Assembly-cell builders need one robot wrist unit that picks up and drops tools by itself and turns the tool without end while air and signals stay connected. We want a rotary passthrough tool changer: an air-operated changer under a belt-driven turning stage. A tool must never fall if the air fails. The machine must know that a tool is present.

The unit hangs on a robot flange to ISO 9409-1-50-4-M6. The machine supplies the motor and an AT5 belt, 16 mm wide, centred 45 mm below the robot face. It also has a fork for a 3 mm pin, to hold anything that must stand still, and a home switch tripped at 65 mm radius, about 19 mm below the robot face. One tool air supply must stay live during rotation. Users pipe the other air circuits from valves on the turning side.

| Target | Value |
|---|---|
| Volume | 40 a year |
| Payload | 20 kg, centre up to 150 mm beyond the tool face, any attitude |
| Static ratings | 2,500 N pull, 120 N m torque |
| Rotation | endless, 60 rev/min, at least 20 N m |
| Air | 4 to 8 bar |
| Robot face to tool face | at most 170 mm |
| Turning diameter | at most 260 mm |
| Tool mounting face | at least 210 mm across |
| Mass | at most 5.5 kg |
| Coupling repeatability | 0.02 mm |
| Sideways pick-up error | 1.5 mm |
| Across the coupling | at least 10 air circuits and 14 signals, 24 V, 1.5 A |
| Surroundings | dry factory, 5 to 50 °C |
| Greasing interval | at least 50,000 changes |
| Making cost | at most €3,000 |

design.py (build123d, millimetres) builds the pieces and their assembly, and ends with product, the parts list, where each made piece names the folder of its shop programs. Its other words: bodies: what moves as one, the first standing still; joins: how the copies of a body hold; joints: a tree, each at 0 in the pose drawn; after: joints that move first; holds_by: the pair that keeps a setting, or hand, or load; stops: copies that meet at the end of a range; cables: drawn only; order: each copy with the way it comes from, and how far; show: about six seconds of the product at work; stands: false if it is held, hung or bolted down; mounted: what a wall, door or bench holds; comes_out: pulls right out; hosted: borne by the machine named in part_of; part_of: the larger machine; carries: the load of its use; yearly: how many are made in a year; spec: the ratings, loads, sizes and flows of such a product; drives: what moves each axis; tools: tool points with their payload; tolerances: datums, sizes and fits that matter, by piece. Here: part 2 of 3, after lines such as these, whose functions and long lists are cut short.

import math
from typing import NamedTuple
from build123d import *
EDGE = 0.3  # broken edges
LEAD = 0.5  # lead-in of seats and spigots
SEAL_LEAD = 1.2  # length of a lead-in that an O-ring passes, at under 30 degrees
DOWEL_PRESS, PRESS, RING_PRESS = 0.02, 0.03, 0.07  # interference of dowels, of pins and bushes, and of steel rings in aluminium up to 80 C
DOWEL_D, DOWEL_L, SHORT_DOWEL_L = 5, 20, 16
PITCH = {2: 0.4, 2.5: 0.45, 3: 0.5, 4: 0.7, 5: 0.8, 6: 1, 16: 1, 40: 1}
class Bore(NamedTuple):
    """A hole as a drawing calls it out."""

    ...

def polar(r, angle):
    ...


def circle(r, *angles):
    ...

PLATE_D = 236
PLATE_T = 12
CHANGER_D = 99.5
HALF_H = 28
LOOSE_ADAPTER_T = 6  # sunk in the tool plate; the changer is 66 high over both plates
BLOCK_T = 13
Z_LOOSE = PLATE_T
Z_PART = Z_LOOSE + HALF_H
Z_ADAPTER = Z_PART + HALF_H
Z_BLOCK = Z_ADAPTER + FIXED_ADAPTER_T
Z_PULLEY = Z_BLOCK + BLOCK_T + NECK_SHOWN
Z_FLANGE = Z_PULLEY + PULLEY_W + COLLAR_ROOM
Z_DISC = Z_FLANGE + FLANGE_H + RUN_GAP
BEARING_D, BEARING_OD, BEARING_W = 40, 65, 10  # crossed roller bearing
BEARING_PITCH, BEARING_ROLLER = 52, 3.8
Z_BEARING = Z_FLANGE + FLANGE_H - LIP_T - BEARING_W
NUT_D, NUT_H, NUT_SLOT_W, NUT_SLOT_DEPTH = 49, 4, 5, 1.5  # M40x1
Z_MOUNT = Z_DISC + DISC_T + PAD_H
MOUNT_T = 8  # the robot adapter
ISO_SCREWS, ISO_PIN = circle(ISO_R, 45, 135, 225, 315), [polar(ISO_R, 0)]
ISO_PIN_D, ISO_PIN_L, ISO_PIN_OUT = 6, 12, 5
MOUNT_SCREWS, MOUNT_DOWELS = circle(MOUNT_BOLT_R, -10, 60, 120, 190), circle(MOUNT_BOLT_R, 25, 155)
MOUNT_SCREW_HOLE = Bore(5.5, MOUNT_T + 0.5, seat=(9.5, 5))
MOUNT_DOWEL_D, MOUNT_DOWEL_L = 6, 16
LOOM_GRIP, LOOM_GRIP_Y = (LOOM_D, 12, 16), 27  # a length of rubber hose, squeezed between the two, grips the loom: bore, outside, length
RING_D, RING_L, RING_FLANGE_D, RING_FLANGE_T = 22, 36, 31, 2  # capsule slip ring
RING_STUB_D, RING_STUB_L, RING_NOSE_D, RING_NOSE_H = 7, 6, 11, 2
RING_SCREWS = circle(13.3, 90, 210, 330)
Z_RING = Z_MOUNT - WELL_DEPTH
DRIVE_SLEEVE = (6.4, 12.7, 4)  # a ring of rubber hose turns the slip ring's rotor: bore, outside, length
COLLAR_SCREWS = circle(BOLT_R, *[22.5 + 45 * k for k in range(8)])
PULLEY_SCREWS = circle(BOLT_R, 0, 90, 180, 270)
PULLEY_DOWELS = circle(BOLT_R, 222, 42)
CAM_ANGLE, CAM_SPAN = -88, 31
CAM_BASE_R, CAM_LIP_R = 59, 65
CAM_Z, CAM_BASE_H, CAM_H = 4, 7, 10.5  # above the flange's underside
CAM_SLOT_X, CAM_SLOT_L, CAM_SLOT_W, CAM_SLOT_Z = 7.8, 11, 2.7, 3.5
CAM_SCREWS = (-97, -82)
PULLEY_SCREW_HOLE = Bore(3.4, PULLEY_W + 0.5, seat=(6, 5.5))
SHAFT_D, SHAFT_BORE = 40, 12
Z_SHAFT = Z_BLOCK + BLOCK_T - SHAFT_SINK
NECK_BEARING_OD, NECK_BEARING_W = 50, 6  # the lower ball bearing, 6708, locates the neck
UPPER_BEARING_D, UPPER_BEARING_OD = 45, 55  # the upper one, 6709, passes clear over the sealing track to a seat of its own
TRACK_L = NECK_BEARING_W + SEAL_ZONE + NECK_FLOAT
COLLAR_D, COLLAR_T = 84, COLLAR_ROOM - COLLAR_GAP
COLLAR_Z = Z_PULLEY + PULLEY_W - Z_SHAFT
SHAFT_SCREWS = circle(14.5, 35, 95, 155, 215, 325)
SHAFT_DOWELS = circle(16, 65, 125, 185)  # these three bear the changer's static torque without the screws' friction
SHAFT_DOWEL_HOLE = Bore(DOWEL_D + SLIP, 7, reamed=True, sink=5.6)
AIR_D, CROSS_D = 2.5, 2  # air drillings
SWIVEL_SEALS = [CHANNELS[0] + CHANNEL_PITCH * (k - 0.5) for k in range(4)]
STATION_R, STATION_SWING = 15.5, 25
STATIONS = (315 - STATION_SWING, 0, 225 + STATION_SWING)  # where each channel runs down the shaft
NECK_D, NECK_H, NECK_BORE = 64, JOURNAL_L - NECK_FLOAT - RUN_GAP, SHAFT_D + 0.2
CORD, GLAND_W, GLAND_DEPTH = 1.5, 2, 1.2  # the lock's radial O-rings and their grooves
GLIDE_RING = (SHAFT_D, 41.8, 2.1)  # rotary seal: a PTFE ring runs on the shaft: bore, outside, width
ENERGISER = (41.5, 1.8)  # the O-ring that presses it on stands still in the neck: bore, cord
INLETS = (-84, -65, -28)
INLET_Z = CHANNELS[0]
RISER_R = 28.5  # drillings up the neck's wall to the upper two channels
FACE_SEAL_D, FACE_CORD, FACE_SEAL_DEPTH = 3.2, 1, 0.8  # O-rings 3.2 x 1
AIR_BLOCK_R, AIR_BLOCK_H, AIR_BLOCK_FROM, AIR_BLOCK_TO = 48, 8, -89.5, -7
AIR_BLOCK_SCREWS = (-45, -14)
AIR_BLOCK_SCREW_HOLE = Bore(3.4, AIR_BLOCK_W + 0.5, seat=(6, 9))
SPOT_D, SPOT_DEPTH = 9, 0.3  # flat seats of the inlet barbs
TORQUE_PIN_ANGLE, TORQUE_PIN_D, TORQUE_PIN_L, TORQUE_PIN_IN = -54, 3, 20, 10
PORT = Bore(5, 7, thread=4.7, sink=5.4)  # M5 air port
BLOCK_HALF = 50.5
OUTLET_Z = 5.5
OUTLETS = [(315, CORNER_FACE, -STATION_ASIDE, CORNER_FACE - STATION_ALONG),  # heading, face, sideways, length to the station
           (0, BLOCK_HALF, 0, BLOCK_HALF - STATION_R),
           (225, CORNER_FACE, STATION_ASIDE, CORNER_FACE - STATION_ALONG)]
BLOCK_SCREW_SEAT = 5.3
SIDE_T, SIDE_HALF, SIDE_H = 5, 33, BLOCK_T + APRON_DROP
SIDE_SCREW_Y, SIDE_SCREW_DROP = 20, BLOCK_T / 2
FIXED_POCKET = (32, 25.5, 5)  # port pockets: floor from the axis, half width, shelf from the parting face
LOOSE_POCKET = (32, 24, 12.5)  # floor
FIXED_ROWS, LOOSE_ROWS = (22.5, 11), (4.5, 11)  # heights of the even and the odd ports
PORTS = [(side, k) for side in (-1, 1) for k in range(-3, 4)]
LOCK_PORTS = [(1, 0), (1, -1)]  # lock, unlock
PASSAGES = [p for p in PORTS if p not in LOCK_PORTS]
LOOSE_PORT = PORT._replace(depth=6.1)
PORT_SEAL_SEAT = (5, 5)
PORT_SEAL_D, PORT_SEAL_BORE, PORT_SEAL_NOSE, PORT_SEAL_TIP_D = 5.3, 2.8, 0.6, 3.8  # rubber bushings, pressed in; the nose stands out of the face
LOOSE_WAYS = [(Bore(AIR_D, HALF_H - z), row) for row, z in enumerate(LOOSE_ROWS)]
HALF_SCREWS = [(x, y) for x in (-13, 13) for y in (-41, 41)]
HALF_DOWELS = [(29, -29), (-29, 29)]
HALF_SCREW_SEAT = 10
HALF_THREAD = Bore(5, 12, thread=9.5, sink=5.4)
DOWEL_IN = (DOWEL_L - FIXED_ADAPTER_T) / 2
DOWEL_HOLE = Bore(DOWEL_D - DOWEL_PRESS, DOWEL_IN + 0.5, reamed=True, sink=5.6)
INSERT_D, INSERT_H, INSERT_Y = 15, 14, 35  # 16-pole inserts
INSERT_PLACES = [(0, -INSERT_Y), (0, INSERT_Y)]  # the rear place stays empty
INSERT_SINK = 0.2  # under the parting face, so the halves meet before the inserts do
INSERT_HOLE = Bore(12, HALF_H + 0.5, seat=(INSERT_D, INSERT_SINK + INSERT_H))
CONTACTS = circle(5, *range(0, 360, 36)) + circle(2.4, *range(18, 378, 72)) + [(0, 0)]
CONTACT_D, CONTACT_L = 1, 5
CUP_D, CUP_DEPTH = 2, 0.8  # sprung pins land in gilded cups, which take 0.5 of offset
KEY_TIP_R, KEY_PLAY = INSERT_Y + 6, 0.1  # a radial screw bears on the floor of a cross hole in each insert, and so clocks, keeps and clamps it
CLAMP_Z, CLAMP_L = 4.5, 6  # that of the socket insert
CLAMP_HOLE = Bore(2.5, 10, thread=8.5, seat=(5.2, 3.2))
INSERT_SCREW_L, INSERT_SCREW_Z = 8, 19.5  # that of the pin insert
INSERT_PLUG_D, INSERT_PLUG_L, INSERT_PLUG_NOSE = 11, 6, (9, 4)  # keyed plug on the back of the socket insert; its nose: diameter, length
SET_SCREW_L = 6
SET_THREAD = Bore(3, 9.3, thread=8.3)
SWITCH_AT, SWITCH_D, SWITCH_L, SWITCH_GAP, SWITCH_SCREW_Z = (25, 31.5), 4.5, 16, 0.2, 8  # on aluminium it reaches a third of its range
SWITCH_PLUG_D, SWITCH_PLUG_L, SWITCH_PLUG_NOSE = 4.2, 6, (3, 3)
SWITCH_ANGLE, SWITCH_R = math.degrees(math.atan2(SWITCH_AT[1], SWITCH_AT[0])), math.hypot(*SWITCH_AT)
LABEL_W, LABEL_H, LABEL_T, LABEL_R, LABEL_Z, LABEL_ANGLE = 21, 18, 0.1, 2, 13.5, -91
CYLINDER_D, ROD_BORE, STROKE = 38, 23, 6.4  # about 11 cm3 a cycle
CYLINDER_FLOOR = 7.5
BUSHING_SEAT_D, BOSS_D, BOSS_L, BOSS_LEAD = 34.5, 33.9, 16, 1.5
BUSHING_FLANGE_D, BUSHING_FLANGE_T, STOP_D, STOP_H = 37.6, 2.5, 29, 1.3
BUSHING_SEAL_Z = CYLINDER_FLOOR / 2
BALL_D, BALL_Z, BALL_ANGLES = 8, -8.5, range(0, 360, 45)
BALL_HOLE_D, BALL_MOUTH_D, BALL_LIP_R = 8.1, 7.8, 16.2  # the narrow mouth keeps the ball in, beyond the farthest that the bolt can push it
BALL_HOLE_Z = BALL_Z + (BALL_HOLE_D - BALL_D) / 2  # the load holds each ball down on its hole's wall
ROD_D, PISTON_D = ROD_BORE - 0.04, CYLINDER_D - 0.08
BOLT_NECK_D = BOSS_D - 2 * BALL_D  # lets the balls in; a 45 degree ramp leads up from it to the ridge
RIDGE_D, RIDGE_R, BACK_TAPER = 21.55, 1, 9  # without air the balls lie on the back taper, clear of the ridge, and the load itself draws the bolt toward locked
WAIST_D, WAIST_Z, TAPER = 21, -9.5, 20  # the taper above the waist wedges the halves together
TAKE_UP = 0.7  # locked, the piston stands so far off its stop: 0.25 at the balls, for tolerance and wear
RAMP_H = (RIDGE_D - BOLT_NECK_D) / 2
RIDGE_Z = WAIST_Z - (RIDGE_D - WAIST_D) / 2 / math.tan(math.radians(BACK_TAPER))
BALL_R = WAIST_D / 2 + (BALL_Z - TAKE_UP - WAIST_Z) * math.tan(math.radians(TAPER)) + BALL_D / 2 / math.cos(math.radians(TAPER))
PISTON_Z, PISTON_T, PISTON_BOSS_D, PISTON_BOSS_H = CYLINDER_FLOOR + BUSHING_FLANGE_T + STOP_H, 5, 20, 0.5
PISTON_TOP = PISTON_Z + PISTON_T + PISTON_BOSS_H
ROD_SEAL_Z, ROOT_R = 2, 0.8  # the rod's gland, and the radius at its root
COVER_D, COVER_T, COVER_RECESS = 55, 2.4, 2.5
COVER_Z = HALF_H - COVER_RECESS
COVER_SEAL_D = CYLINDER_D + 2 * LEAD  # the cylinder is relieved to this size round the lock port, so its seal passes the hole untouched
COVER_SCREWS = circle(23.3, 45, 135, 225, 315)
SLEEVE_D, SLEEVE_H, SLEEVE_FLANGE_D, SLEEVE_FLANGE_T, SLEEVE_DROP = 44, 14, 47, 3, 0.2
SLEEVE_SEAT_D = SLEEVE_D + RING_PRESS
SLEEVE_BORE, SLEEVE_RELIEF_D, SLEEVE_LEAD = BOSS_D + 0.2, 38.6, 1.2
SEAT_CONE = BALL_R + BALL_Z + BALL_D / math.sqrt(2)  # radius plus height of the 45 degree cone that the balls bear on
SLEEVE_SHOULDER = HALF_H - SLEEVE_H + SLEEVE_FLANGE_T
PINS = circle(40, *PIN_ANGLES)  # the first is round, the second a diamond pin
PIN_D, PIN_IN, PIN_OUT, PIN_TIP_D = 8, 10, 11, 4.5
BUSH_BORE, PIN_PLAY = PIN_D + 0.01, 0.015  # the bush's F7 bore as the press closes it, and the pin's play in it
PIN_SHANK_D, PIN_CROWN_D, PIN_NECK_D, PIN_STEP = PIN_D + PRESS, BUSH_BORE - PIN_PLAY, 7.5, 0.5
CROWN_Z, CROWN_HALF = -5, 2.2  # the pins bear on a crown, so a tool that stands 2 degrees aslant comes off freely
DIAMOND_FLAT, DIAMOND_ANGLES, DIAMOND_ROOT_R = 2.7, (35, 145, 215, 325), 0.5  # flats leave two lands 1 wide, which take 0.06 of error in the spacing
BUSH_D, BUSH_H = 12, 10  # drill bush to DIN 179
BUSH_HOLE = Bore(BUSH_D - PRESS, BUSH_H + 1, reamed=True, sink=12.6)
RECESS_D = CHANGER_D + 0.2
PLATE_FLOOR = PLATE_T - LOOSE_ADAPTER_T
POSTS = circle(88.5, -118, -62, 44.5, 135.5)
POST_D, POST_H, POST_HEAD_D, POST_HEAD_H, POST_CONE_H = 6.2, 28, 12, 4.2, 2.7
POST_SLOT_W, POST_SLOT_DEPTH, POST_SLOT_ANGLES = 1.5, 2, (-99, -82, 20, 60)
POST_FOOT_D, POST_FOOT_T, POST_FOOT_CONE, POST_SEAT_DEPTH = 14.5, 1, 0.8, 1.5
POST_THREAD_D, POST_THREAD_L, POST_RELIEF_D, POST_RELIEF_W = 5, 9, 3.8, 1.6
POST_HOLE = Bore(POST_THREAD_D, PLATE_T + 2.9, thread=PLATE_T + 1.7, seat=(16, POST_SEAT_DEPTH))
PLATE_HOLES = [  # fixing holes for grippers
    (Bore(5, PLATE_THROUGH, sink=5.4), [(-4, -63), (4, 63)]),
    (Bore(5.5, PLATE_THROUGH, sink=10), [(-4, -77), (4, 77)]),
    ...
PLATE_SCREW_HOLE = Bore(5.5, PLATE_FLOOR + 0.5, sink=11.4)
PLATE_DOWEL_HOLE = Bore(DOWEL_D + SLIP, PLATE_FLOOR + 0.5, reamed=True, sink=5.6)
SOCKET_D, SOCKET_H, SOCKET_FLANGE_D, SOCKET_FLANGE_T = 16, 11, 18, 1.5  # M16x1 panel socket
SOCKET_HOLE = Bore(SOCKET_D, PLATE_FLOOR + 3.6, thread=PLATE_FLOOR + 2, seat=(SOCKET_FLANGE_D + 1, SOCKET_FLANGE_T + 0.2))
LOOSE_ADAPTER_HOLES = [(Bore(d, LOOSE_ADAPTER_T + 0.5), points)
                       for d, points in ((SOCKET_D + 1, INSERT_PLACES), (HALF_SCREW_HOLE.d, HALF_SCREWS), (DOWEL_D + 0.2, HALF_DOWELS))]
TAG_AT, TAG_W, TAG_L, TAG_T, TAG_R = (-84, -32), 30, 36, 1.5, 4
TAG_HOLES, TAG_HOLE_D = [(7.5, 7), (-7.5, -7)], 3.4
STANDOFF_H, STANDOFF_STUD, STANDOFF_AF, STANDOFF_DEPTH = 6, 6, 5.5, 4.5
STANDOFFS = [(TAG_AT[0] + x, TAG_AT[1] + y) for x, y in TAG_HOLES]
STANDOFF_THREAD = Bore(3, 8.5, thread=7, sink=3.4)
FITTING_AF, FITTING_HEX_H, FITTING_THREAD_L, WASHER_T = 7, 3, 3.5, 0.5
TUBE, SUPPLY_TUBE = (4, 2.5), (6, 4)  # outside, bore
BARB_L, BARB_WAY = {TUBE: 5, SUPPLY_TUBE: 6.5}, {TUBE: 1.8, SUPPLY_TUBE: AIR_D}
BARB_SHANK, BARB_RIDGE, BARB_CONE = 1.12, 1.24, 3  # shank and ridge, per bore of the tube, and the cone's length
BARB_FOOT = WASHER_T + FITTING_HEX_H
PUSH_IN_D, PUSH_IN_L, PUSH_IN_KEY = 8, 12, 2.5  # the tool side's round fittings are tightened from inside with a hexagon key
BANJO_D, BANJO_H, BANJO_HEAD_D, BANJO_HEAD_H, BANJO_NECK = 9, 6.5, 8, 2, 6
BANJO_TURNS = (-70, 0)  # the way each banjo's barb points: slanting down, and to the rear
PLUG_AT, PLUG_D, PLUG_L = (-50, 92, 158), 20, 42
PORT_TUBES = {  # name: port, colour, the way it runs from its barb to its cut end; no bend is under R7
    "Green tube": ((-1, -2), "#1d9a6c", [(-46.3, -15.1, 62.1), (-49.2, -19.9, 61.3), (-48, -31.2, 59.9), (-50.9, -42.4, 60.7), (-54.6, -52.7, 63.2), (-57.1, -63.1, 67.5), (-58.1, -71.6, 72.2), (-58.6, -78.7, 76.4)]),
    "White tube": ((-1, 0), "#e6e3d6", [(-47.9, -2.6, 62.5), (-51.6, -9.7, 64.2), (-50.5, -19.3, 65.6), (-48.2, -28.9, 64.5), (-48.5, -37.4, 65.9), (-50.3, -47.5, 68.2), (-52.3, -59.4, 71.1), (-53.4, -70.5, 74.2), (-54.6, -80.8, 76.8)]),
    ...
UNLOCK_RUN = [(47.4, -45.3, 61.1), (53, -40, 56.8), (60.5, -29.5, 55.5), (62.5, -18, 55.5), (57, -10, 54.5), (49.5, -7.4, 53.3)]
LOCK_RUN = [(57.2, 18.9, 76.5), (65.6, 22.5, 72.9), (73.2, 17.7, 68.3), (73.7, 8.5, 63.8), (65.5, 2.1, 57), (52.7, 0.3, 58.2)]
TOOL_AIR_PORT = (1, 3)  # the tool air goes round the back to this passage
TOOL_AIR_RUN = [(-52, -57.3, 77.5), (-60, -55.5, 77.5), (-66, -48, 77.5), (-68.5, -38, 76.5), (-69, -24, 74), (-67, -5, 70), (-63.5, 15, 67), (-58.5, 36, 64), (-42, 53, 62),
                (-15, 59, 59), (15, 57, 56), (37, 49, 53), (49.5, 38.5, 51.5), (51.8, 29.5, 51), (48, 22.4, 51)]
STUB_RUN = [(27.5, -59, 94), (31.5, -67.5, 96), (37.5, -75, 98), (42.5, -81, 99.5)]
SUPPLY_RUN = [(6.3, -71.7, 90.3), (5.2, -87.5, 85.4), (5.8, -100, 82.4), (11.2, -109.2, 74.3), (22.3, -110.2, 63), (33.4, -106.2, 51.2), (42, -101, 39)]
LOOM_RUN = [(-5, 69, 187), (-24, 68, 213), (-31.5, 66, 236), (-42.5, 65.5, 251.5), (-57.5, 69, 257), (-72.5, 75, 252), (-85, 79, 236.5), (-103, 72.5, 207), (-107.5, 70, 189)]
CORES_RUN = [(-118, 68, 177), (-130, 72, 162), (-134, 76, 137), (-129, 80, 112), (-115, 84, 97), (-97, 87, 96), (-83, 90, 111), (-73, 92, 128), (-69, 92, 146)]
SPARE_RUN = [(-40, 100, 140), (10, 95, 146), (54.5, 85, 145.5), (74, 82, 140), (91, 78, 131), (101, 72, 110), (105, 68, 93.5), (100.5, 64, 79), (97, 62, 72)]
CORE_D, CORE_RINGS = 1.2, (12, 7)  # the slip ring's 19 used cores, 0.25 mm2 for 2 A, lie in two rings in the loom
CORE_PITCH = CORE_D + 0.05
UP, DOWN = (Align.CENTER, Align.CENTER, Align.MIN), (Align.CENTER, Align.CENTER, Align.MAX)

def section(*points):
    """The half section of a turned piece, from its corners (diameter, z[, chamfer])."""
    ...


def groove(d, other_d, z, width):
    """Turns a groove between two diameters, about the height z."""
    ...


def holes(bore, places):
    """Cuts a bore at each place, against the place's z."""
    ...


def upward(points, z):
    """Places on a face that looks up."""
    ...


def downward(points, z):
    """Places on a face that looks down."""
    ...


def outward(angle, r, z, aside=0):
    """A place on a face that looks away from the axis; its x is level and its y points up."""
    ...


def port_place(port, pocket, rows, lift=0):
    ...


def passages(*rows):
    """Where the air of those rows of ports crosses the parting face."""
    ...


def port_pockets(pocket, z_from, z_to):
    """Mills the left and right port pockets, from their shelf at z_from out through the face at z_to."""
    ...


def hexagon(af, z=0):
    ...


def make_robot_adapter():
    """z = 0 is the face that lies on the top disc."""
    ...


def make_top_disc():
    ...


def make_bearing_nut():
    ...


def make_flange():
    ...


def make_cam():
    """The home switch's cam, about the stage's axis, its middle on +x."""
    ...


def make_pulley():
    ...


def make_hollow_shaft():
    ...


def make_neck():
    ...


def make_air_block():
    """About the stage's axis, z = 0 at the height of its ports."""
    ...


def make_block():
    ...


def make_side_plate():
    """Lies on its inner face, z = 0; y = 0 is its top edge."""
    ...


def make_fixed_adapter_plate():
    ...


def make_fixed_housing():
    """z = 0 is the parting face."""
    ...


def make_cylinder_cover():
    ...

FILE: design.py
def ball_bushing_outline():
    seat, flange_top = BUSHING_SEAT_D + RING_PRESS, CYLINDER_FLOOR + BUSHING_FLANGE_T
    return [(ROD_BORE, -BOSS_L, EDGE), (BOSS_D, -BOSS_L, BOSS_LEAD), (BOSS_D, 0), (seat, 1), (seat, CYLINDER_FLOOR), (BUSHING_FLANGE_D, CYLINDER_FLOOR, EDGE),
            (BUSHING_FLANGE_D, flange_top, EDGE), (STOP_D, flange_top), (STOP_D, PISTON_Z, EDGE), (ROD_BORE + 4 * LEAD, PISTON_Z), (ROD_BORE, PISTON_Z - 1.5 * SEAL_LEAD)]


def make_ball_bushing():
    """z = 0 is the parting face."""
    with BuildPart() as bushing:
        revolve(section(*ball_bushing_outline()), Axis.Z)
        groove(BUSHING_SEAT_D - 2 * GLAND_DEPTH, BUSHING_SEAT_D + 1, BUSHING_SEAL_Z, GLAND_W)
        with Locations(*[outward(a, BALL_LIP_R, BALL_HOLE_Z) for a in BALL_ANGLES]):
            Cylinder(BALL_HOLE_D / 2, BALL_LIP_R - BALL_D, align=DOWN, mode=Mode.SUBTRACT)
            Cylinder(BALL_MOUTH_D / 2, BALL_D / 2, mode=Mode.SUBTRACT)
    return bushing.part


def bolt_cam():
    """Ramp, ridge, back taper, waist and taper."""
    taper_h = (ROD_D - WAIST_D) / 2 / math.tan(math.radians(TAPER))
    return [(BOLT_NECK_D, RIDGE_Z - RAMP_H), (RIDGE_D, RIDGE_Z), (WAIST_D, WAIST_Z), (ROD_D, WAIST_Z + taper_h)]


def piston_outline():
    top = PISTON_Z + PISTON_T
    return [(0, -BOSS_L), (BOLT_NECK_D, -BOSS_L, LEAD), *bolt_cam(), (ROD_D, PISTON_Z), (PISTON_D, PISTON_Z, LEAD),
            (PISTON_D, top, LEAD), (PISTON_BOSS_D, top), (PISTON_BOSS_D, PISTON_TOP), (0, PISTON_TOP)]


def make_piston():
    """Piston and locking bolt in one, down on its stop; z = 0 is the parting face."""
    with BuildPart() as piston:
        revolve(section(*piston_outline()), Axis.Z)
        fillet(piston.edges().filter_by_position(Axis.Z, PISTON_Z - 0.01, PISTON_Z + 0.01).sort_by(SortBy.LENGTH)[0], ROOT_R)
        fillet(piston.edges().filter_by_position(Axis.Z, RIDGE_Z - 0.01, RIDGE_Z + 0.01), RIDGE_R)
        groove(CYLINDER_D - 2 * GLAND_DEPTH, CYLINDER_D, PISTON_Z + PISTON_T / 2, GLAND_W)
        groove(ROD_BORE - 2 * GLAND_DEPTH, ROD_BORE, ROD_SEAL_Z, GLAND_W)
    return piston.part


def pin_crown():
    """The arc that bears in the bush, in the pin's half section."""
    with BuildLine(Plane.XZ) as crown:
        ThreePointArc((PIN_NECK_D / 2, CROWN_Z - CROWN_HALF), (PIN_CROWN_D / 2, CROWN_Z), (PIN_NECK_D / 2, CROWN_Z + CROWN_HALF))
    return crown.edge()


def locating_pin_outline():
    """Without its crown."""
    return [(0, -PIN_OUT), (PIN_TIP_D, -PIN_OUT), (PIN_NECK_D, CROWN_Z - CROWN_HALF), (PIN_NECK_D, 0), (PIN_SHANK_D, PIN_STEP), (PIN_SHANK_D, PIN_IN, LEAD), (0, PIN_IN)]


def make_locating_pin():
    """z = 0 is the parting face."""
    crown = pin_crown()
    with BuildPart() as pin:
        revolve(section(*locating_pin_outline()), Axis.Z)
        revolve(Face(Wire([crown, Edge.make_line(crown @ 1, crown @ 0)])), Axis.Z)
    return pin.part


def make_diamond_pin():
    """It is pressed in with its x pointing at the round pin."""
    with BuildPart() as pin:
        add(make_locating_pin())
        for angle in DIAMOND_ANGLES:
            with BuildSketch(Plane.XZ.rotated((0, 0, angle))):
                with Locations((DIAMOND_FLAT, 0)):
                    RectangleRounded(PIN_D, 2 * PIN_OUT, DIAMOND_ROOT_R, align=(Align.MIN, Align.MAX))
            extrude(amount=PIN_D, both=True, mode=Mode.SUBTRACT)
    return pin.part


# ================================================================ changer, loose half, and the tool plate
def loose_housing_outline():
    return [(SLEEVE_FLANGE_D + 0.2, 0, LEAD), (CHANGER_D, 0, EDGE), (CHANGER_D, HALF_H, EDGE), (SLEEVE_D, HALF_H, EDGE),
            (SLEEVE_D, SLEEVE_SHOULDER, EDGE), (SLEEVE_FLANGE_D + 0.2, SLEEVE_SHOULDER)]


def make_loose_housing():
    """z = 0 is the tool side."""
    with BuildPart() as housing:
        revolve(section(*loose_housing_outline()), Axis.Z)
        port_pockets(LOOSE_POCKET, HALF_H - LOOSE_POCKET[2], 0)
        holes(LOOSE_PORT, [port_place(p, LOOSE_POCKET, LOOSE_ROWS) for p in PASSAGES])
        for bore, row in LOOSE_WAYS:
            holes(bore, upward(passages(row), HALF_H))
        holes(INSERT_HOLE, upward(INSERT_PLACES, HALF_H))
        holes(BUSH_HOLE, upward(PINS, HALF_H))
        holes(HALF_THREAD, downward(HALF_SCREWS, 0))
        holes(DOWEL_HOLE, downward(HALF_DOWELS, 0))
        holes(SET_THREAD, [outward(-90, CHANGER_D / 2, INSERT_SCREW_Z)])
    return housing.part


def clamping_sleeve_outline():
    shoulder = SLEEVE_FLANGE_T - SLEEVE_H
    return [(SLEEVE_RELIEF_D, -SLEEVE_H, EDGE), (SLEEVE_FLANGE_D, -SLEEVE_H, EDGE), (SLEEVE_FLANGE_D, shoulder, EDGE), (SLEEVE_SEAT_D, shoulder), (SLEEVE_SEAT_D, -SLEEVE_DROP, LEAD),
            (SLEEVE_BORE, -SLEEVE_DROP, SLEEVE_LEAD), *[(d, SEAT_CONE - d / 2) for d in (SLEEVE_BORE, SLEEVE_RELIEF_D)]]


def make_clamping_sleeve():
    """z = 0 is the parting face."""
    with BuildPart() as sleeve:
        revolve(section(*clamping_sleeve_outline()), Axis.Z)
    return sleeve.part


def loose_adapter_plate_outline():
    return [(SLEEVE_D, 0), (CHANGER_D, 0, LEAD), (CHANGER_D, LOOSE_ADAPTER_T), (SLEEVE_D, LOOSE_ADAPTER_T)]


def make_loose_adapter_plate():
    with BuildPart() as plate:
        revolve(section(*loose_adapter_plate_outline()), Axis.Z)
        for bore, points in LOOSE_ADAPTER_HOLES:
            holes(bore, downward(points, 0))
    return plate.part


def tool_plate_outline():
    return [(0, 0), (PLATE_D, 0, LEAD), (PLATE_D, PLATE_T, LEAD), (RECESS_D, PLATE_T), (RECESS_D, PLATE_FLOOR), (0, PLATE_FLOOR)]


def make_tool_plate():
    with BuildPart() as plate:
        revolve(section(*tool_plate_outline()), Axis.Z)
        holes(POST_HOLE, upward(POSTS, PLATE_T))
        for bore, points in PLATE_HOLES:
            holes(bore, upward(points, PLATE_T))
        holes(STANDOFF_THREAD, upward(STANDOFFS, PLATE_T))
        holes(PLATE_DOWEL_HOLE, upward(HALF_DOWELS, PLATE_FLOOR))
        holes(PLATE_SCREW_HOLE, downward(HALF_SCREWS, 0))
        holes(SOCKET_HOLE, downward(INSERT_PLACES[:1], 0))
    return plate.part


def post_outline():
    top = POST_SEAT_DEPTH + POST_H
    return [(0, -POST_THREAD_L), (POST_THREAD_D, -POST_THREAD_L, 0.6), (POST_THREAD_D, 0), (POST_FOOT_D, 0), (POST_FOOT_D, POST_FOOT_T),
            (POST_D, POST_FOOT_T + POST_FOOT_CONE), (POST_D, top - POST_HEAD_H - POST_CONE_H), (POST_HEAD_D, top - POST_HEAD_H), (POST_HEAD_D, top, EDGE), (0, top)]


def make_post():
    """z = 0 is the underside of its foot."""
    top = POST_SEAT_DEPTH + POST_H
    with BuildPart() as post:
        revolve(section(*post_outline()), Axis.Z)
        groove(POST_RELIEF_D, POST_THREAD_D + 1, -POST_RELIEF_W / 2, POST_RELIEF_W)
        with Locations((0, 0, top)):
            Box(2 * POST_HEAD_D, POST_SLOT_W, POST_SLOT_DEPTH, align=DOWN, mode=Mode.SUBTRACT)
    return post.part


def make_tag_plate():
    with BuildPart() as tag:
        with BuildSketch():
            RectangleRounded(TAG_W, TAG_L, TAG_R)
            with Locations(*TAG_HOLES):
                Circle(TAG_HOLE_D / 2, mode=Mode.SUBTRACT)
        extrude(amount=TAG_T)
    return tag.part


# ================================================================ bought parts
CAP_HEADS = {2: (3.8, 1.5), 2.5: (4.5, 2), 3: (5.5, 2.5), 5: (8.5, 4), 6: (10, 5)}  # ISO 4762: head, key
SUNK_HEADS = {3: (6.72, 2), 4: (8.96, 2.5), 5: (11.2, 3)}  # ISO 10642


def make_cap_screw(d, length):
    head, key = CAP_HEADS[d]
    with BuildPart() as screw:
        revolve(section((0, -length), (d, -length, 0.12 * d), (d, 0), (head, 0), (head, d, 0.1 * d), (0, d)), Axis.Z)
        extrude(hexagon(key, d), -0.55 * d, mode=Mode.SUBTRACT)
    return screw.part


def make_sunk_screw(d, length):
    head, key = SUNK_HEADS[d]
    with BuildPart() as screw:
        revolve(section((0, -length), (d, -length, 0.1 * d), (d, (d - head) / 2), (head, 0), (0, 0)), Axis.Z)
        extrude(hexagon(key), -0.44 * d, mode=Mode.SUBTRACT)
    return screw.part


def make_set_screw(length):
    with BuildPart() as screw:
        revolve(section((0, -length), (3, -length, 0.36), (3, 0), (0, 0)), Axis.Z)
        extrude(hexagon(1.5), -0.39 * length, mode=Mode.SUBTRACT)
    return screw.part


def make_button_screw():
    with BuildPart() as screw:
        revolve(section((0, -5), (3, -5, 0.36), (3, 0), (5.7, 0), (5.7, 0.25), (5.2, 0.7), (4, 1.3), (2.6, 1.65), (0, 1.65)), Axis.Z)
        extrude(hexagon(2, 1.65), -1, mode=Mode.SUBTRACT)
    return screw.part


def make_ring(bore, outside, height, lead=None):
    """Washers, sealing rings and plain bushes."""
    edge = [lead] if lead else []
    with BuildPart() as ring:
        revolve(section((bore, 0), (outside, 0, *edge), (outside, height), (bore, height, *edge)), Axis.Z)
    return ring.part


def make_o_ring(bore, cord):
    with BuildPart() as ring:
        Torus((bore + cord) / 2, cord / 2)
    return ring.part


def make_dowel(d, length):
    with BuildPart() as pin:
        revolve(section((0, 0), (d, 0, 0.1 * d), (d, length, 0.1 * d), (0, length)), Axis.Z)
    return pin.part


def make_ball():
    with BuildPart() as ball:
        Sphere(BALL_D / 2)
    return ball.part


def make_roller_outer_ring():
    gap, v, mid = BEARING_PITCH + 0.5, BEARING_ROLLER * 0.707, BEARING_W / 2
    with BuildPart() as ring:
        revolve(section((gap, 0), (BEARING_OD, 0, LEAD), (BEARING_OD, BEARING_W, LEAD), (gap, BEARING_W), (gap, mid + v), (gap + 2 * v, mid), (gap, mid - v)), Axis.Z)
    return ring.part


def make_roller_inner_ring():
    # The ring's two halves and the row of crossed rollers are drawn as one
    gap, v, mid = BEARING_PITCH - 0.5, BEARING_ROLLER * 0.707, BEARING_W / 2
    with BuildPart() as ring:
        revolve(section((BEARING_D, 0, LEAD), (gap, 0), (gap, mid - v), (BEARING_PITCH, mid - v), (BEARING_PITCH + 2 * v, mid), (BEARING_PITCH, mid + v),
                        (gap, mid + v), (gap, BEARING_W), (BEARING_D, BEARING_W, LEAD)), Axis.Z)
    return ring.part


def make_neck_bearing_ring(bore, outside, outer):
    # A ring of the 6708 or 6709; the balls are drawn as one bead on the inner ring
    pitch, ball, land = (bore + outside) / 2, 2.4, 1.5
    seat, edge = (outside, pitch + land) if outer else (bore, pitch - land)
    with BuildPart() as ring:
        revolve(section((seat, 0, EDGE), (edge, 0), (edge, NECK_BEARING_W), (seat, NECK_BEARING_W, EDGE)), Axis.Z)
        with Locations((0, 0, NECK_BEARING_W / 2)):
            Torus(pitch / 2, ball / 2 + 0.04 * outer, mode=Mode.SUBTRACT if outer else Mode.ADD)
    return ring.part


def make_slip_ring_stator():
    with BuildPart() as stator:
        revolve(section((0, 2 - RING_L), (RING_STUB_D + 0.1, 2 - RING_L), (RING_STUB_D + 0.1, -RING_L), (RING_D, -RING_L, LEAD), (RING_D, 0), (RING_FLANGE_D, 0, LEAD),
                        (RING_FLANGE_D, RING_FLANGE_T), (RING_NOSE_D, RING_FLANGE_T), (RING_NOSE_D, RING_FLANGE_T + RING_NOSE_H, LEAD), (0, RING_FLANGE_T + RING_NOSE_H)), Axis.Z)
        holes(Bore(2.2, RING_FLANGE_T, flat=True), upward(RING_SCREWS, RING_FLANGE_T))
    return stator.part


def make_slip_ring_rotor():
    with BuildPart() as rotor:
        revolve(section((0, -RING_L - RING_STUB_L), (RING_STUB_D, -RING_L - RING_STUB_L, LEAD), (RING_STUB_D, 2 - RING_L), (0, 2 - RING_L)), Axis.Z)
    return rotor.part


def key_hole(d, z):
    """The cross hole in an insert's front, for the tip of a screw."""
    holes(Bore(d + KEY_PLAY, INSERT_D / 2 + INSERT_Y - KEY_TIP_R, flat=True), [outward(-90, INSERT_D / 2, z)])


def plug_nose(nose, z, play=0):
    """The section of a plug's nose, which a flat keys."""
    with BuildSketch(Plane.XY.offset(z)) as sketch:
        Circle((nose[0] + play) / 2)
        split(bisect_by=Plane.XZ.offset(0.4 * nose[0]), keep=Keep.BOTTOM)
    return sketch.sketch


def make_socket_insert():
    """z = 0 is the mating face."""
    with BuildPart() as insert:
        Cylinder((INSERT_D - 0.1) / 2, INSERT_H, align=UP)
        with Locations(*CONTACTS):
            Cylinder(CUP_D / 2, CUP_DEPTH, align=UP, mode=Mode.SUBTRACT)
        key_hole(CLAMP_HOLE.d, CLAMP_Z - INSERT_SINK)
        extrude(plug_nose(INSERT_PLUG_NOSE, INSERT_H), -INSERT_PLUG_NOSE[1], mode=Mode.SUBTRACT)
    return insert.part


def make_pin_insert():
    """z = 0 is the mating face."""
    # The pins stand as the cups press them in, by 1 mm of their travel; their springs are left out
    with BuildPart() as insert:
        Cylinder((INSERT_D - 0.1) / 2, INSERT_H, align=DOWN)
        with Locations(*CONTACTS):
            Cylinder(CONTACT_D / 2, 2 * INSERT_SINK + CUP_DEPTH, align=UP)
        key_hole(SET_THREAD.d, INSERT_SCREW_Z + INSERT_SINK - HALF_H)
    return insert.part


def make_plug(d, length, nose):
    """A keyed crimp plug; z = 0 is its shoulder."""
    with BuildPart() as plug:
        revolve(section((0, 0), (d, 0), (d, length, EDGE), (0, length)), Axis.Z)
        extrude(plug_nose(nose, 0, DOWEL_PRESS), LEAD - nose[1])
    return plug.part


def make_port_seal():
    """z = 0 is the parting face."""
    depth = PORT_SEAL_SEAT[1]
    with BuildPart() as seal:
        revolve(section((PORT_SEAL_BORE, -PORT_SEAL_NOSE), (PORT_SEAL_TIP_D, -PORT_SEAL_NOSE), (PORT_SEAL_D, PORT_SEAL_NOSE), (PORT_SEAL_D, depth, LEAD), (PORT_SEAL_BORE, depth)), Axis.Z)
    return seal.part


def make_tool_socket():
    """z = 0 is the back of its flange."""
    with BuildPart() as socket:
        revolve(section((0, -SOCKET_FLANGE_T), (SOCKET_FLANGE_D, -SOCKET_FLANGE_T, EDGE), (SOCKET_FLANGE_D, 0), (SOCKET_D, 0),
                        (SOCKET_D, SOCKET_H - SOCKET_FLANGE_T, LEAD), (0, SOCKET_H - SOCKET_FLANGE_T)), Axis.Z)
        with Locations(*upward(CONTACTS, -SOCKET_FLANGE_T)):
            Cylinder(CONTACT_D / 2, CONTACT_L + 1, align=UP, mode=Mode.SUBTRACT)
        with Locations((-SOCKET_FLANGE_D / 2, 0, -SOCKET_FLANGE_T), (SOCKET_FLANGE_D / 2, 0, -SOCKET_FLANGE_T)):  # notches for a pin spanner
            Box(3, 2, 1, align=UP, mode=Mode.SUBTRACT)
        with Locations((0, 1 - SOCKET_D / 2, -SOCKET_FLANGE_T)):  # keyway
            Box(2, 1, CONTACT_L, align=UP, mode=Mode.SUBTRACT)
    return socket.part


def make_machine_plug():
    """Its cable enters at z = 0."""
    with BuildPart() as plug:
        revolve(section((0, 0), (0.6 * PLUG_D, 0), (0.85 * PLUG_D, 0.25 * PLUG_L), (0.85 * PLUG_D, 0.7 * PLUG_L), (PLUG_D, 0.7 * PLUG_L, LEAD), (PLUG_D, PLUG_L, LEAD),
                        (0.8 * PLUG_D, PLUG_L), (0.8 * PLUG_D, PLUG_L - CONTACT_L - 1), (0, PLUG_L - CONTACT_L - 1)), Axis.Z)
        with Locations(*upward(circle(5.8, *range(0, 360, 30)) + circle(3, *range(0, 360, 45)), PLUG_L - CONTACT_L - 1)):
            Cylinder(CONTACT_D / 2, CONTACT_L, align=UP)
        with Locations((0, 0.4 * PLUG_D, PLUG_L)):  # key
            Box(2, 2, CONTACT_L + 1, align=DOWN)
    return plug.part


def make_presence_switch():
    with BuildPart() as switch:
        revolve(section((0, 0), (SWITCH_D, 0, EDGE), (SWITCH_D, SWITCH_L, EDGE), (0, SWITCH_L)), Axis.Z)
        extrude(plug_nose(SWITCH_PLUG_NOSE, SWITCH_L), -SWITCH_PLUG_NOSE[1], mode=Mode.SUBTRACT)
    return switch.part


def barb_section(tube, foot):
    """A barb for that tube, from its foot to its tip and in to the axis."""
    bore, tip = tube[1], foot + BARB_L[tube]
    return [(BARB_SHANK * bore, foot), (BARB_SHANK * bore, tip - BARB_CONE), (BARB_RIDGE * bore, tip - BARB_CONE), (bore - 0.2, tip), (0, tip)]


def make_barb(tube, sealed=True):
    """A straight M5 barbed fitting; z = 0 is the port's face. A sealed one carries its own gasket."""
    seat = 0 if sealed else WASHER_T
    with BuildPart() as barb:
        extrude(hexagon(FITTING_AF, WASHER_T), FITTING_HEX_H)
        revolve(section((0, 0), (FITTING_AF, 0), (FITTING_AF, WASHER_T), (FITTING_AF + 2, WASHER_T + 0.6), (FITTING_AF + 2, BARB_FOOT - 0.6), (FITTING_AF, BARB_FOOT), (0, BARB_FOOT)),
                Axis.Z, mode=Mode.INTERSECT)  # corners turned off
        revolve(section((0, -FITTING_THREAD_L), (PORT.d, -FITTING_THREAD_L, LEAD), (PORT.d, seat), (FITTING_AF - 0.2, seat), (FITTING_AF - 0.2, BARB_FOOT - 1),
                        (BARB_SHANK * tube[1], BARB_FOOT - 1), *barb_section(tube, BARB_FOOT)), Axis.Z)
        Cylinder(BARB_WAY[tube] / 2, 3 * (BARB_FOOT + BARB_L[tube]), mode=Mode.SUBTRACT)
    return barb.part

def make_push_in_fitting():
    """A round M5 push-in fitting with its own gasket; z = 0 is the port's face."""
    # Its body, claw ring and release collar are drawn as one
    collar, floor = PUSH_IN_L - 2, 1.5
    with BuildPart() as fitting:
        revolve(section((0, -FITTING_THREAD_L), (PORT.d, -FITTING_THREAD_L, LEAD), (PORT.d, 0), (PUSH_IN_D, 0, EDGE), (PUSH_IN_D, collar, EDGE), (PUSH_IN_D - 2, collar),
                        (PUSH_IN_D - 2, collar + 1), (PUSH_IN_D - 0.5, collar + 1), (PUSH_IN_D - 0.5, PUSH_IN_L), (TUBE[0], PUSH_IN_L, EDGE), (TUBE[0], floor), (0, floor)), Axis.Z)
        extrude(hexagon(PUSH_IN_KEY, floor), -floor - FITTING_THREAD_L, mode=Mode.SUBTRACT)
    return fitting.part


def make_banjo():
    """An M5 barbed elbow; z = 0 is the port's face, and the barb points along x."""
    # Its body and its slotted hollow screw are drawn as one
    top, mid = WASHER_T + BANJO_H, WASHER_T + BANJO_H / 2
    arm = Plane((0, 0, mid), (0, 1, 0), (1, 0, 0))
    with BuildPart() as banjo:
        revolve(section((0, -FITTING_THREAD_L), (PORT.d, -FITTING_THREAD_L, LEAD), (PORT.d, WASHER_T), (BANJO_D, WASHER_T, EDGE), (BANJO_D, top, EDGE),
                        (BANJO_HEAD_D, top), (BANJO_HEAD_D, top + BANJO_HEAD_H, LEAD), (0, top + BANJO_HEAD_H)), Axis.Z)
        revolve(arm * section((0, 0), (TUBE[0] + 0.5, 0), (TUBE[0] + 0.5, BANJO_NECK), *barb_section(TUBE, BANJO_NECK)), Axis(arm.origin, arm.z_dir))
        with Locations((0, 0, top + BANJO_HEAD_H)):
            Box(2 * BANJO_D, 1.2, 1.2, rotation=(0, 0, 70), align=DOWN, mode=Mode.SUBTRACT)
        with Locations((0, 0, mid + AIR_D / 2)):
            Cylinder(AIR_D / 2, 2 * BANJO_H, align=DOWN, mode=Mode.SUBTRACT)
        with Locations(arm):
            Cylinder(BARB_WAY[TUBE] / 2, 2 * BANJO_D, align=UP, mode=Mode.SUBTRACT)
    return banjo.part


def make_standoff():
    with BuildPart() as standoff:
        extrude(hexagon(STANDOFF_AF), STANDOFF_H)
        revolve(section((0, -STANDOFF_STUD), (3, -STANDOFF_STUD, EDGE), (3, 0), (0, 0)), Axis.Z)
        holes(Bore(3, STANDOFF_DEPTH, flat=True), upward([(0, 0)], STANDOFF_H))
    return standoff.part


def make_label():
    """The blank type label, curved about the changer's axis, its middle on +x."""
    with BuildPart() as label:
        with BuildSketch(Plane.YZ):
            RectangleRounded(LABEL_W, LABEL_H, LABEL_R)
        extrude(amount=CHANGER_D)
        Cylinder(CHANGER_D / 2 + LABEL_T, 2 * LABEL_H, rotation=(0, 0, 180), mode=Mode.INTERSECT)
        Cylinder(CHANGER_D / 2, 2 * LABEL_H, rotation=(0, 0, 180), mode=Mode.SUBTRACT)
    return label.part


def along(place, distance):
    return (place * Pos(0, 0, distance)).position


def heading(place):
    return along(place, 1) - place.position


def make_tube(size, barb, run, far_barb=None):
    """A length of air tube, pushed on a barb, or on two; it lies in the product's coordinates."""
    tip = along(barb, BARB_L[size])
    with BuildPart() as tube:
        with BuildLine() as way:
            Line(barb.position, tip)
            if far_barb:
                Spline(tip, *run, along(far_barb, BARB_L[size]), tangents=(heading(barb), -heading(far_barb)), tangent_scalars=(1, 1))
                Line(along(far_barb, BARB_L[size]), far_barb.position)
            else:
                Spline(tip, *run, tangents=(heading(barb), (Vector(run[-1]) - Vector(run[-2])).normalized()), tangent_scalars=(1, 1))
        with BuildSketch(Plane(barb)):
            Circle(size[0] / 2)
            Circle(size[1] / 2, mode=Mode.SUBTRACT)
        sweep(path=way.wire())
    return tube.part


# ================================================================ where things sit
Z_INLET = Z_SHAFT + INLET_Z
Z_CAM_SCREWS = Z_FLANGE + CAM_Z + CAM_SLOT_Z
Z_LOCKED = Z_PART + TAKE_UP
Z_COVER = Z_PART + COVER_Z
Z_COLLAR = Z_SHAFT + COLLAR_Z
Z_INSERT_PLUG, Z_SWITCH_PLUG = Z_PART + INSERT_SINK + INSERT_H, Z_PART + SWITCH_GAP + SWITCH_L
PIN_LINE = math.degrees(math.atan2(PINS[0][1] - PINS[1][1], PINS[0][0] - PINS[1][0]))
ON_BARB = Pos(0, 0, BARB_FOOT)
fixed_ports = {p: port_place(p, FIXED_POCKET, FIXED_ROWS, Z_PART) for p in PORTS}
loose_ports = [port_place(p, LOOSE_POCKET, LOOSE_ROWS, Z_LOOSE) for p in PASSAGES]
inlets = [outward(a, AIR_BLOCK_R - SPOT_DEPTH, Z_INLET) for a in INLETS]
outlets = [outward(way, face, Z_BLOCK + OUTLET_Z, aside) for way, face, aside, _ in OUTLETS]
banjos = [place * Rot(0, 0, turn) for place, turn in zip(outlets, BANJO_TURNS)]
banjo_barbs = [place * Pos(BANJO_NECK, 0, WASHER_T + BANJO_H / 2) * Rot(0, 90, 0) for place in banjos]
side_face = outward(180, BLOCK_HALF, Z_BLOCK + BLOCK_T)
plug_place = Pos(*PLUG_AT) * Rot(0, 90, 0)

if __name__ == "__main__":
    face_seal = make_o_ring(FACE_SEAL_D, FACE_CORD)
    seal_lift = FACE_SEAL_DEPTH / 2
    barb, supply_barb, banjo, ball, post = make_barb(TUBE), make_barb(SUPPLY_TUBE), make_banjo(), make_ball(), make_post()
    dowel, short_dowel, port_seal, push_in = make_dowel(DOWEL_D, DOWEL_L), make_dowel(DOWEL_D, SHORT_DOWEL_L), make_port_seal(), make_push_in_fitting()
    swivel_seal, energiser = make_ring(*GLIDE_RING), make_o_ring(*ENERGISER)
    port_tube = {name: make_tube(TUBE, fixed_ports[port] * ON_BARB, run) for name, (port, _, run) in PORT_TUBES.items()}
    assembly = Compound(children=[
        Pos(0, 0, Z_DISC) * make_top_disc(),  # Top disc-1
        Pos(0, 0, Z_MOUNT) * make_robot_adapter(),  # Robot adapter-1
        *[p * make_cap_screw(6, 14) for p in downward(ISO_SCREWS, Z_MOUNT)],  # Robot screw, thread lock
        *[p * make_dowel(ISO_PIN_D, ISO_PIN_L) for p in downward(ISO_PIN, Z_MOUNT + MOUNT_T + ISO_PIN_OUT)],  # Robot pin
        *[p * make_dowel(MOUNT_DOWEL_D, MOUNT_DOWEL_L) for p in upward(MOUNT_DOWELS, Z_MOUNT - MOUNT_DOWEL_L / 2)],  # Adapter dowel
        *[p * make_cap_screw(5, 12) for p in upward(MOUNT_SCREWS, Z_MOUNT + MOUNT_T - MOUNT_SCREW_HOLE.seat[1])],  # Adapter screw, thread lock
        outward(90, LOOM_GRIP_Y, Z_MOUNT) * make_ring(*LOOM_GRIP),  # Loom grip-1
        Pos(0, 0, Z_BEARING) * make_roller_inner_ring(),  # Main bearing inner ring-1
        Pos(0, 0, Z_BEARING) * make_roller_outer_ring(),  # Main bearing outer ring-1
        Pos(0, 0, Z_BEARING - NUT_H) * make_bearing_nut(),  # Bearing nut-1
        Pos(0, 0, Z_RING) * make_slip_ring_stator(),  # Slip ring stator-1
        Pos(0, 0, Z_RING) * make_slip_ring_rotor(),  # Slip ring rotor-1
        Pos(0, 0, Z_RING - RING_L - RING_STUB_L + LEAD) * make_ring(*DRIVE_SLEEVE),  # Slip ring drive sleeve-1
        *[p * make_cap_screw(2, 6) for p in upward(RING_SCREWS, Z_RING + RING_FLANGE_T)],  # Slip ring screw
        plug_place * make_machine_plug(),  # Machine plug-1
        Pos(0, 0, Z_FLANGE) * make_flange(),  # Flange-1
        Pos(0, 0, Z_FLANGE + CAM_Z) * Rot(0, 0, CAM_ANGLE) * make_cam(),  # Cam-1
        *[outward(a, CAM_BASE_R, Z_CAM_SCREWS) * make_ring(2.7, 6, WASHER_T) for a in CAM_SCREWS],  # Cam washer
        *[outward(a, CAM_BASE_R + WASHER_T, Z_CAM_SCREWS) * make_cap_screw(2.5, 10) for a in CAM_SCREWS],  # Cam screw, thread lock
        Pos(0, 0, Z_SHAFT) * make_hollow_shaft(),  # Hollow shaft-1
        *[p * make_cap_screw(3, 10) for p in downward(COLLAR_SCREWS, Z_COLLAR)],  # Collar screw, thread lock
        Pos(0, 0, Z_PULLEY) * make_pulley(),  # Pulley-1
        *[p * short_dowel for p in downward(PULLEY_DOWELS, Z_COLLAR + COLLAR_T - EDGE)],  # Pulley dowel
        *[p * make_cap_screw(3, 16) for p in downward(PULLEY_SCREWS, Z_PULLEY + PULLEY_SCREW_HOLE.seat[1])],  # Pulley screw, thread lock
        Pos(0, 0, Z_SHAFT) * make_neck(),  # Neck-1
        Pos(0, 0, Z_SHAFT) * make_neck_bearing_ring(SHAFT_D, NECK_BEARING_OD, outer=True),  # Neck bearing outer ring-1
        Pos(0, 0, Z_SHAFT) * make_neck_bearing_ring(SHAFT_D, NECK_BEARING_OD, outer=False),  # Neck bearing inner ring-1
        Pos(0, 0, Z_SHAFT + TRACK_L) * make_neck_bearing_ring(UPPER_BEARING_D, UPPER_BEARING_OD, outer=True),  # Upper neck bearing outer ring-1
        Pos(0, 0, Z_SHAFT + TRACK_L) * make_neck_bearing_ring(UPPER_BEARING_D, UPPER_BEARING_OD, outer=False),  # Upper neck bearing inner ring-1
        *[Pos(0, 0, Z_SHAFT + z - GLIDE_RING[2] / 2) * swivel_seal for z in SWIVEL_SEALS],  # Swivel seal
        *[Pos(0, 0, Z_SHAFT + z) * energiser for z in SWIVEL_SEALS],  # Swivel seal O-ring
        *[p * make_set_screw(3) for p in downward(circle(RISER_R, *INLETS[1:]), Z_SHAFT + EDGE)],  # Riser plug
        *[outward(a, NECK_D / 2 - seal_lift, Z_INLET) * face_seal for a in INLETS],  # Inlet seal
        Pos(0, 0, Z_INLET) * make_air_block(),  # Air block-1
        *[outward(a, AIR_BLOCK_R - AIR_BLOCK_SCREW_HOLE.seat[1], Z_INLET) * make_cap_screw(3, 12) for a in AIR_BLOCK_SCREWS],  # Air block screw, thread lock
        outward(TORQUE_PIN_ANGLE, AIR_BLOCK_R - TORQUE_PIN_IN, Z_INLET) * make_dowel(TORQUE_PIN_D, TORQUE_PIN_L),  # Torque pin-1
        *[p * supply_barb for p in inlets],  # Supply barb
        Location() * make_tube(SUPPLY_TUBE, inlets[0] * ON_BARB, SUPPLY_RUN),  # Unlock supply tube-1
        Location() * make_tube(SUPPLY_TUBE, inlets[1] * ON_BARB, STUB_RUN),  # Lock supply tube-1
        Pos(0, 0, Z_BLOCK) * make_block(),  # Block-1
        *[p * face_seal for p in upward(circle(STATION_R, *STATIONS), Z_SHAFT - seal_lift)],  # Shaft foot seal
        *[p * short_dowel for p in downward(SHAFT_DOWELS, Z_SHAFT + SHAFT_DOWEL_HOLE.depth - LEAD)],  # Shaft dowel
        *[p * make_cap_screw(5, 12) for p in downward(SHAFT_SCREWS, Z_BLOCK + BLOCK_SCREW_SEAT)],  # Shaft screw, thread lock
        *[p * make_ring(PORT.d + 0.1, 8, WASHER_T) for p in outlets],  # Sealing ring
        *[p * banjo for p in banjos],  # Banjo fitting
        outlets[2] * Rot(0, 0, 30) * make_barb(TUBE, sealed=False),  # Outlet barb-1
        side_face * make_side_plate(),  # Side plate-1
        *[side_face * Pos(x, -SIDE_SCREW_DROP, SIDE_T - 0.02) * make_sunk_screw(4, 12) for x in (-SIDE_SCREW_Y, SIDE_SCREW_Y)],  # Side plate screw, thread lock
        Pos(0, 0, Z_ADAPTER) * make_fixed_adapter_plate(),  # Fixed adapter plate-1
        Pos(0, 0, Z_PART) * make_fixed_housing(),  # Fixed housing-1
        *[p * dowel for p in upward(HALF_DOWELS, Z_ADAPTER - DOWEL_IN)],  # Fixed half dowel
        *[p * make_cap_screw(5, 30) for p in downward(HALF_SCREWS, Z_PART + HALF_SCREW_SEAT)],  # Fixed half screw, thread lock
        Pos(0, 0, Z_PART) * make_ball_bushing(),  # Ball bushing-1
        Pos(0, 0, Z_PART + BUSHING_SEAL_Z) * make_o_ring(BUSHING_SEAT_D - 2 * CORD, CORD),  # Bushing seal-1
        *[Pos(*polar(BALL_R, a), Z_PART + BALL_Z) * ball for a in BALL_ANGLES],  # Ball
        Pos(0, 0, Z_LOCKED) * make_piston(),  # Piston-1
        Pos(0, 0, Z_LOCKED + PISTON_Z + PISTON_T / 2) * make_o_ring(CYLINDER_D - 2 * CORD, CORD),  # Piston seal-1
        Pos(0, 0, Z_LOCKED + ROD_SEAL_Z) * make_o_ring(ROD_BORE - 2 * CORD, CORD),  # Rod seal-1
        Pos(0, 0, Z_COVER) * make_cylinder_cover(),  # Cylinder cover-1
        Pos(0, 0, Z_COVER - seal_lift) * make_o_ring(COVER_SEAL_D, FACE_CORD),  # Cover seal-1
        *[p * make_sunk_screw(3, 8) for p in upward(COVER_SCREWS, Z_COVER + COVER_T - 0.04)],  # Cover screw, thread lock
        Pos(*PINS[0], Z_PART) * make_locating_pin(),  # Locating pin-1
        Pos(*PINS[1], Z_PART) * Rot(0, 0, PIN_LINE) * make_diamond_pin(),  # Diamond pin-1
        *[p * port_seal for p in upward(passages(0, 1), Z_PART)],  # Face seal
        Pos(*INSERT_PLACES[0], Z_PART + INSERT_SINK) * make_socket_insert(),  # Socket insert-1
        Pos(*INSERT_PLACES[0], Z_INSERT_PLUG) * make_plug(INSERT_PLUG_D, INSERT_PLUG_L, INSERT_PLUG_NOSE),  # Insert plug-1
        outward(-90, KEY_TIP_R + CLAMP_L, Z_PART + CLAMP_Z) * make_cap_screw(2.5, CLAMP_L),  # Insert clamp screw, thread lock-1
        Pos(*SWITCH_AT, Z_PART + SWITCH_GAP) * make_presence_switch(),  # Presence switch-1
        Pos(*SWITCH_AT, Z_SWITCH_PLUG) * make_plug(SWITCH_PLUG_D, SWITCH_PLUG_L, SWITCH_PLUG_NOSE),  # Switch plug-1
        outward(SWITCH_ANGLE, SWITCH_R + SWITCH_D / 2 + SET_SCREW_L, Z_PART + SWITCH_SCREW_Z) * make_set_screw(SET_SCREW_L),  # Set screw, thread lock-1
        *[p * barb for p in fixed_ports.values()],  # Fixed half barb
        Location() * make_tube(TUBE, banjo_barbs[0], UNLOCK_RUN, fixed_ports[LOCK_PORTS[1]] * ON_BARB),  # Unlock tube-1
        Location() * make_tube(TUBE, banjo_barbs[1], LOCK_RUN, fixed_ports[LOCK_PORTS[0]] * ON_BARB),  # Lock tube-1
        Location() * make_tube(TUBE, outlets[2] * ON_BARB, TOOL_AIR_RUN, fixed_ports[TOOL_AIR_PORT] * ON_BARB),  # Tool air tube-1
        Location() * port_tube["Green tube"],  # Green tube-1
        Location() * port_tube["White tube"],  # White tube-1
        Location() * port_tube["Grey tube"],  # Grey tube-1
        Location() * port_tube["Short red tube"],  # Short red tube-1
        Location() * port_tube["Long red tube"],  # Long red tube-1
        Location() * port_tube["Black tube"],  # Black tube-1
        Location() * port_tube["Thin white tube"],  # Thin white tube-1
        Location() * port_tube["Right grey tube"],  # Right grey tube-1
        Location() * port_tube["Right black tube"],  # Right black tube-1
        Location() * port_tube["Right red tube"],  # Right red tube-1
        Location() * port_tube["Teal tube"],  # Teal tube-1
        Pos(0, 0, Z_LOOSE) * make_loose_housing(),  # Loose housing-1
        Pos(0, 0, Z_PART) * make_clamping_sleeve(),  # Clamping sleeve-1
        *[p * make_ring(BUSH_BORE, BUSH_D, BUSH_H, LEAD) for p in upward(PINS, Z_PART - BUSH_H - SLEEVE_DROP)],  # Locating bush
        Pos(*INSERT_PLACES[0], Z_PART - INSERT_SINK) * make_pin_insert(),  # Pin insert-1
        outward(-90, KEY_TIP_R + INSERT_SCREW_L, Z_LOOSE + INSERT_SCREW_Z) * make_set_screw(INSERT_SCREW_L),  # Insert set screw, thread lock-1
        *[p * push_in for p in loose_ports],  # Loose half fitting
        Pos(0, 0, Z_LOOSE + LABEL_Z) * Rot(0, 0, LABEL_ANGLE) * make_label(),  # Type label-1
        Pos(0, 0, PLATE_FLOOR) * make_loose_adapter_plate(),  # Loose adapter plate-1
        *[p * dowel for p in downward(HALF_DOWELS, Z_LOOSE + DOWEL_IN + LEAD / 2)],  # Loose half dowel
        Location() * make_tool_plate(),  # Tool plate-1
        *[p * make_sunk_screw(5, 20) for p in downward(HALF_SCREWS, 0.1)],  # Tool plate screw, thread lock
        Pos(*INSERT_PLACES[0], SOCKET_HOLE.seat[1]) * make_tool_socket(),  # Tool socket-1
        *[p * Rot(0, 0, a) * post for p, a in zip(upward(POSTS, PLATE_T - POST_SEAT_DEPTH), POST_SLOT_ANGLES)],  # Post
        *[p * make_standoff() for p in upward(STANDOFFS, PLATE_T)],  # Standoff
        Pos(*TAG_AT, PLATE_T + STANDOFF_H) * make_tag_plate(),  # Tag plate-1
        *[p * make_button_screw() for p in upward(STANDOFFS, PLATE_T + STANDOFF_H + TAG_T)],  # Tag screw, thread lock
    ])


# ================================================================ the product
def copies(name, count):
    return [f"{name}-{k + 1}" for k in range(count)]


def made(folder, material, finish, **more):
    return {"folder": folder, "material": material, "finish": finish, **more}


def bought(name, material, finish, grams, **more):
    return {"bought": name, "material": material, "finish": finish, "grams": grams, **more}


def screw(name, finish="zinc steel"):
    return {"bought": name, "finish": finish}


def o_ring(bore, cord):
    return {"bought": f"ORING {bore:g}x{cord:g}", "material": "rubber NBR", "finish": "black rubber"}


def air_tube(size, colour):
    return {"bought": f"polyurethane air tube {size[0]} x {size[1]}, 10 bar, cut to length", "material": "TPU", "finish": f"{colour} plastic", "flexible": True, "tube": size[0]}


def thread(male, d, z0, z1):
    return {"male": male, "d": d, "pitch": PITCH[d], "from": [0, 0, z0], "to": [0, 0, z1]}


def put(names, way, travel, **more):
    return {"put": [names] if isinstance(names, str) else names, "from": list(way), "travel": travel, **more}


def put_radially(name, angles, travel):
    return [put(copy, (*polar(1, a), 0), travel) for copy, a in zip(copies(name, len(angles)), angles)]


def pushed_on(tube):
    # A tube is bent into its way by hand and pushed on its barb
    return {"put": [f"{tube}-1"], "in_place": "threaded"}


def air(inlet, outlet):
    return {"of": "air", "bar": 8, "in": list(inlet), "out": list(outlet), "bore": 1.5}


def fit(at, d, size, **more):
    return {"at": list(at), "d": d, "size": size, **more}


def level(at, within):
    return {"at": list(at), "place": within}


def lead(d, colour, body, *points):
    return {"d": d, "finish": colour, "through": [[body, list(at), list(way)] for at, way in points]}


def flowing(points, first=None, last=None):
    """Points with the way that a smooth line takes through each."""
    spots = [Vector(p) for p in points]
    ways = [(spots[min(k + 1, len(spots) - 1)] - spots[max(k - 1, 0)]).normalized() for k in range(len(spots))]
    return list(zip(spots, [first or ways[0], *ways[1:-1], last or ways[-1]]))


def core_run(k, ring=0, spare=False):
    """A core of the loom, from inside the sleeve's end to the plug; the spare one hangs free."""
    turn, lay = 360 * k / CORE_RINGS[ring], 1 / (1 + ring)

    def spread(r, twist):
        u, v = polar(lay * r, turn + twist)
        return Vector(0.7 * u, v, -0.7 * u)

    middle = [Vector(p) + spread(6, 25 * n) for n, p in enumerate(CORES_RUN)]
    start = Vector(LOOM_RUN[-1]) + spread(2, 0)
    return flowing([start, *middle[:-1], *SPARE_RUN]) if spare else flowing([start, *middle, Vector(PLUG_AT) + Vector(0, *polar(3 * lay, turn))], last=(1, 0, 0))


def core_to_sleeve(k, ring):
    """A core of the loom, from the slip ring's nose round into the sleeve."""
    x, y = polar(2 * CORE_PITCH / (1 + ring), 360 * k / CORE_RINGS[ring])
    return [((x, y, Z_MOUNT - NOSE_BEND), ABOVE), ((x, NOSE_BEND, Z_MOUNT - y), REAR), ((x, SLEEVE_START, Z_MOUNT - y), REAR)]
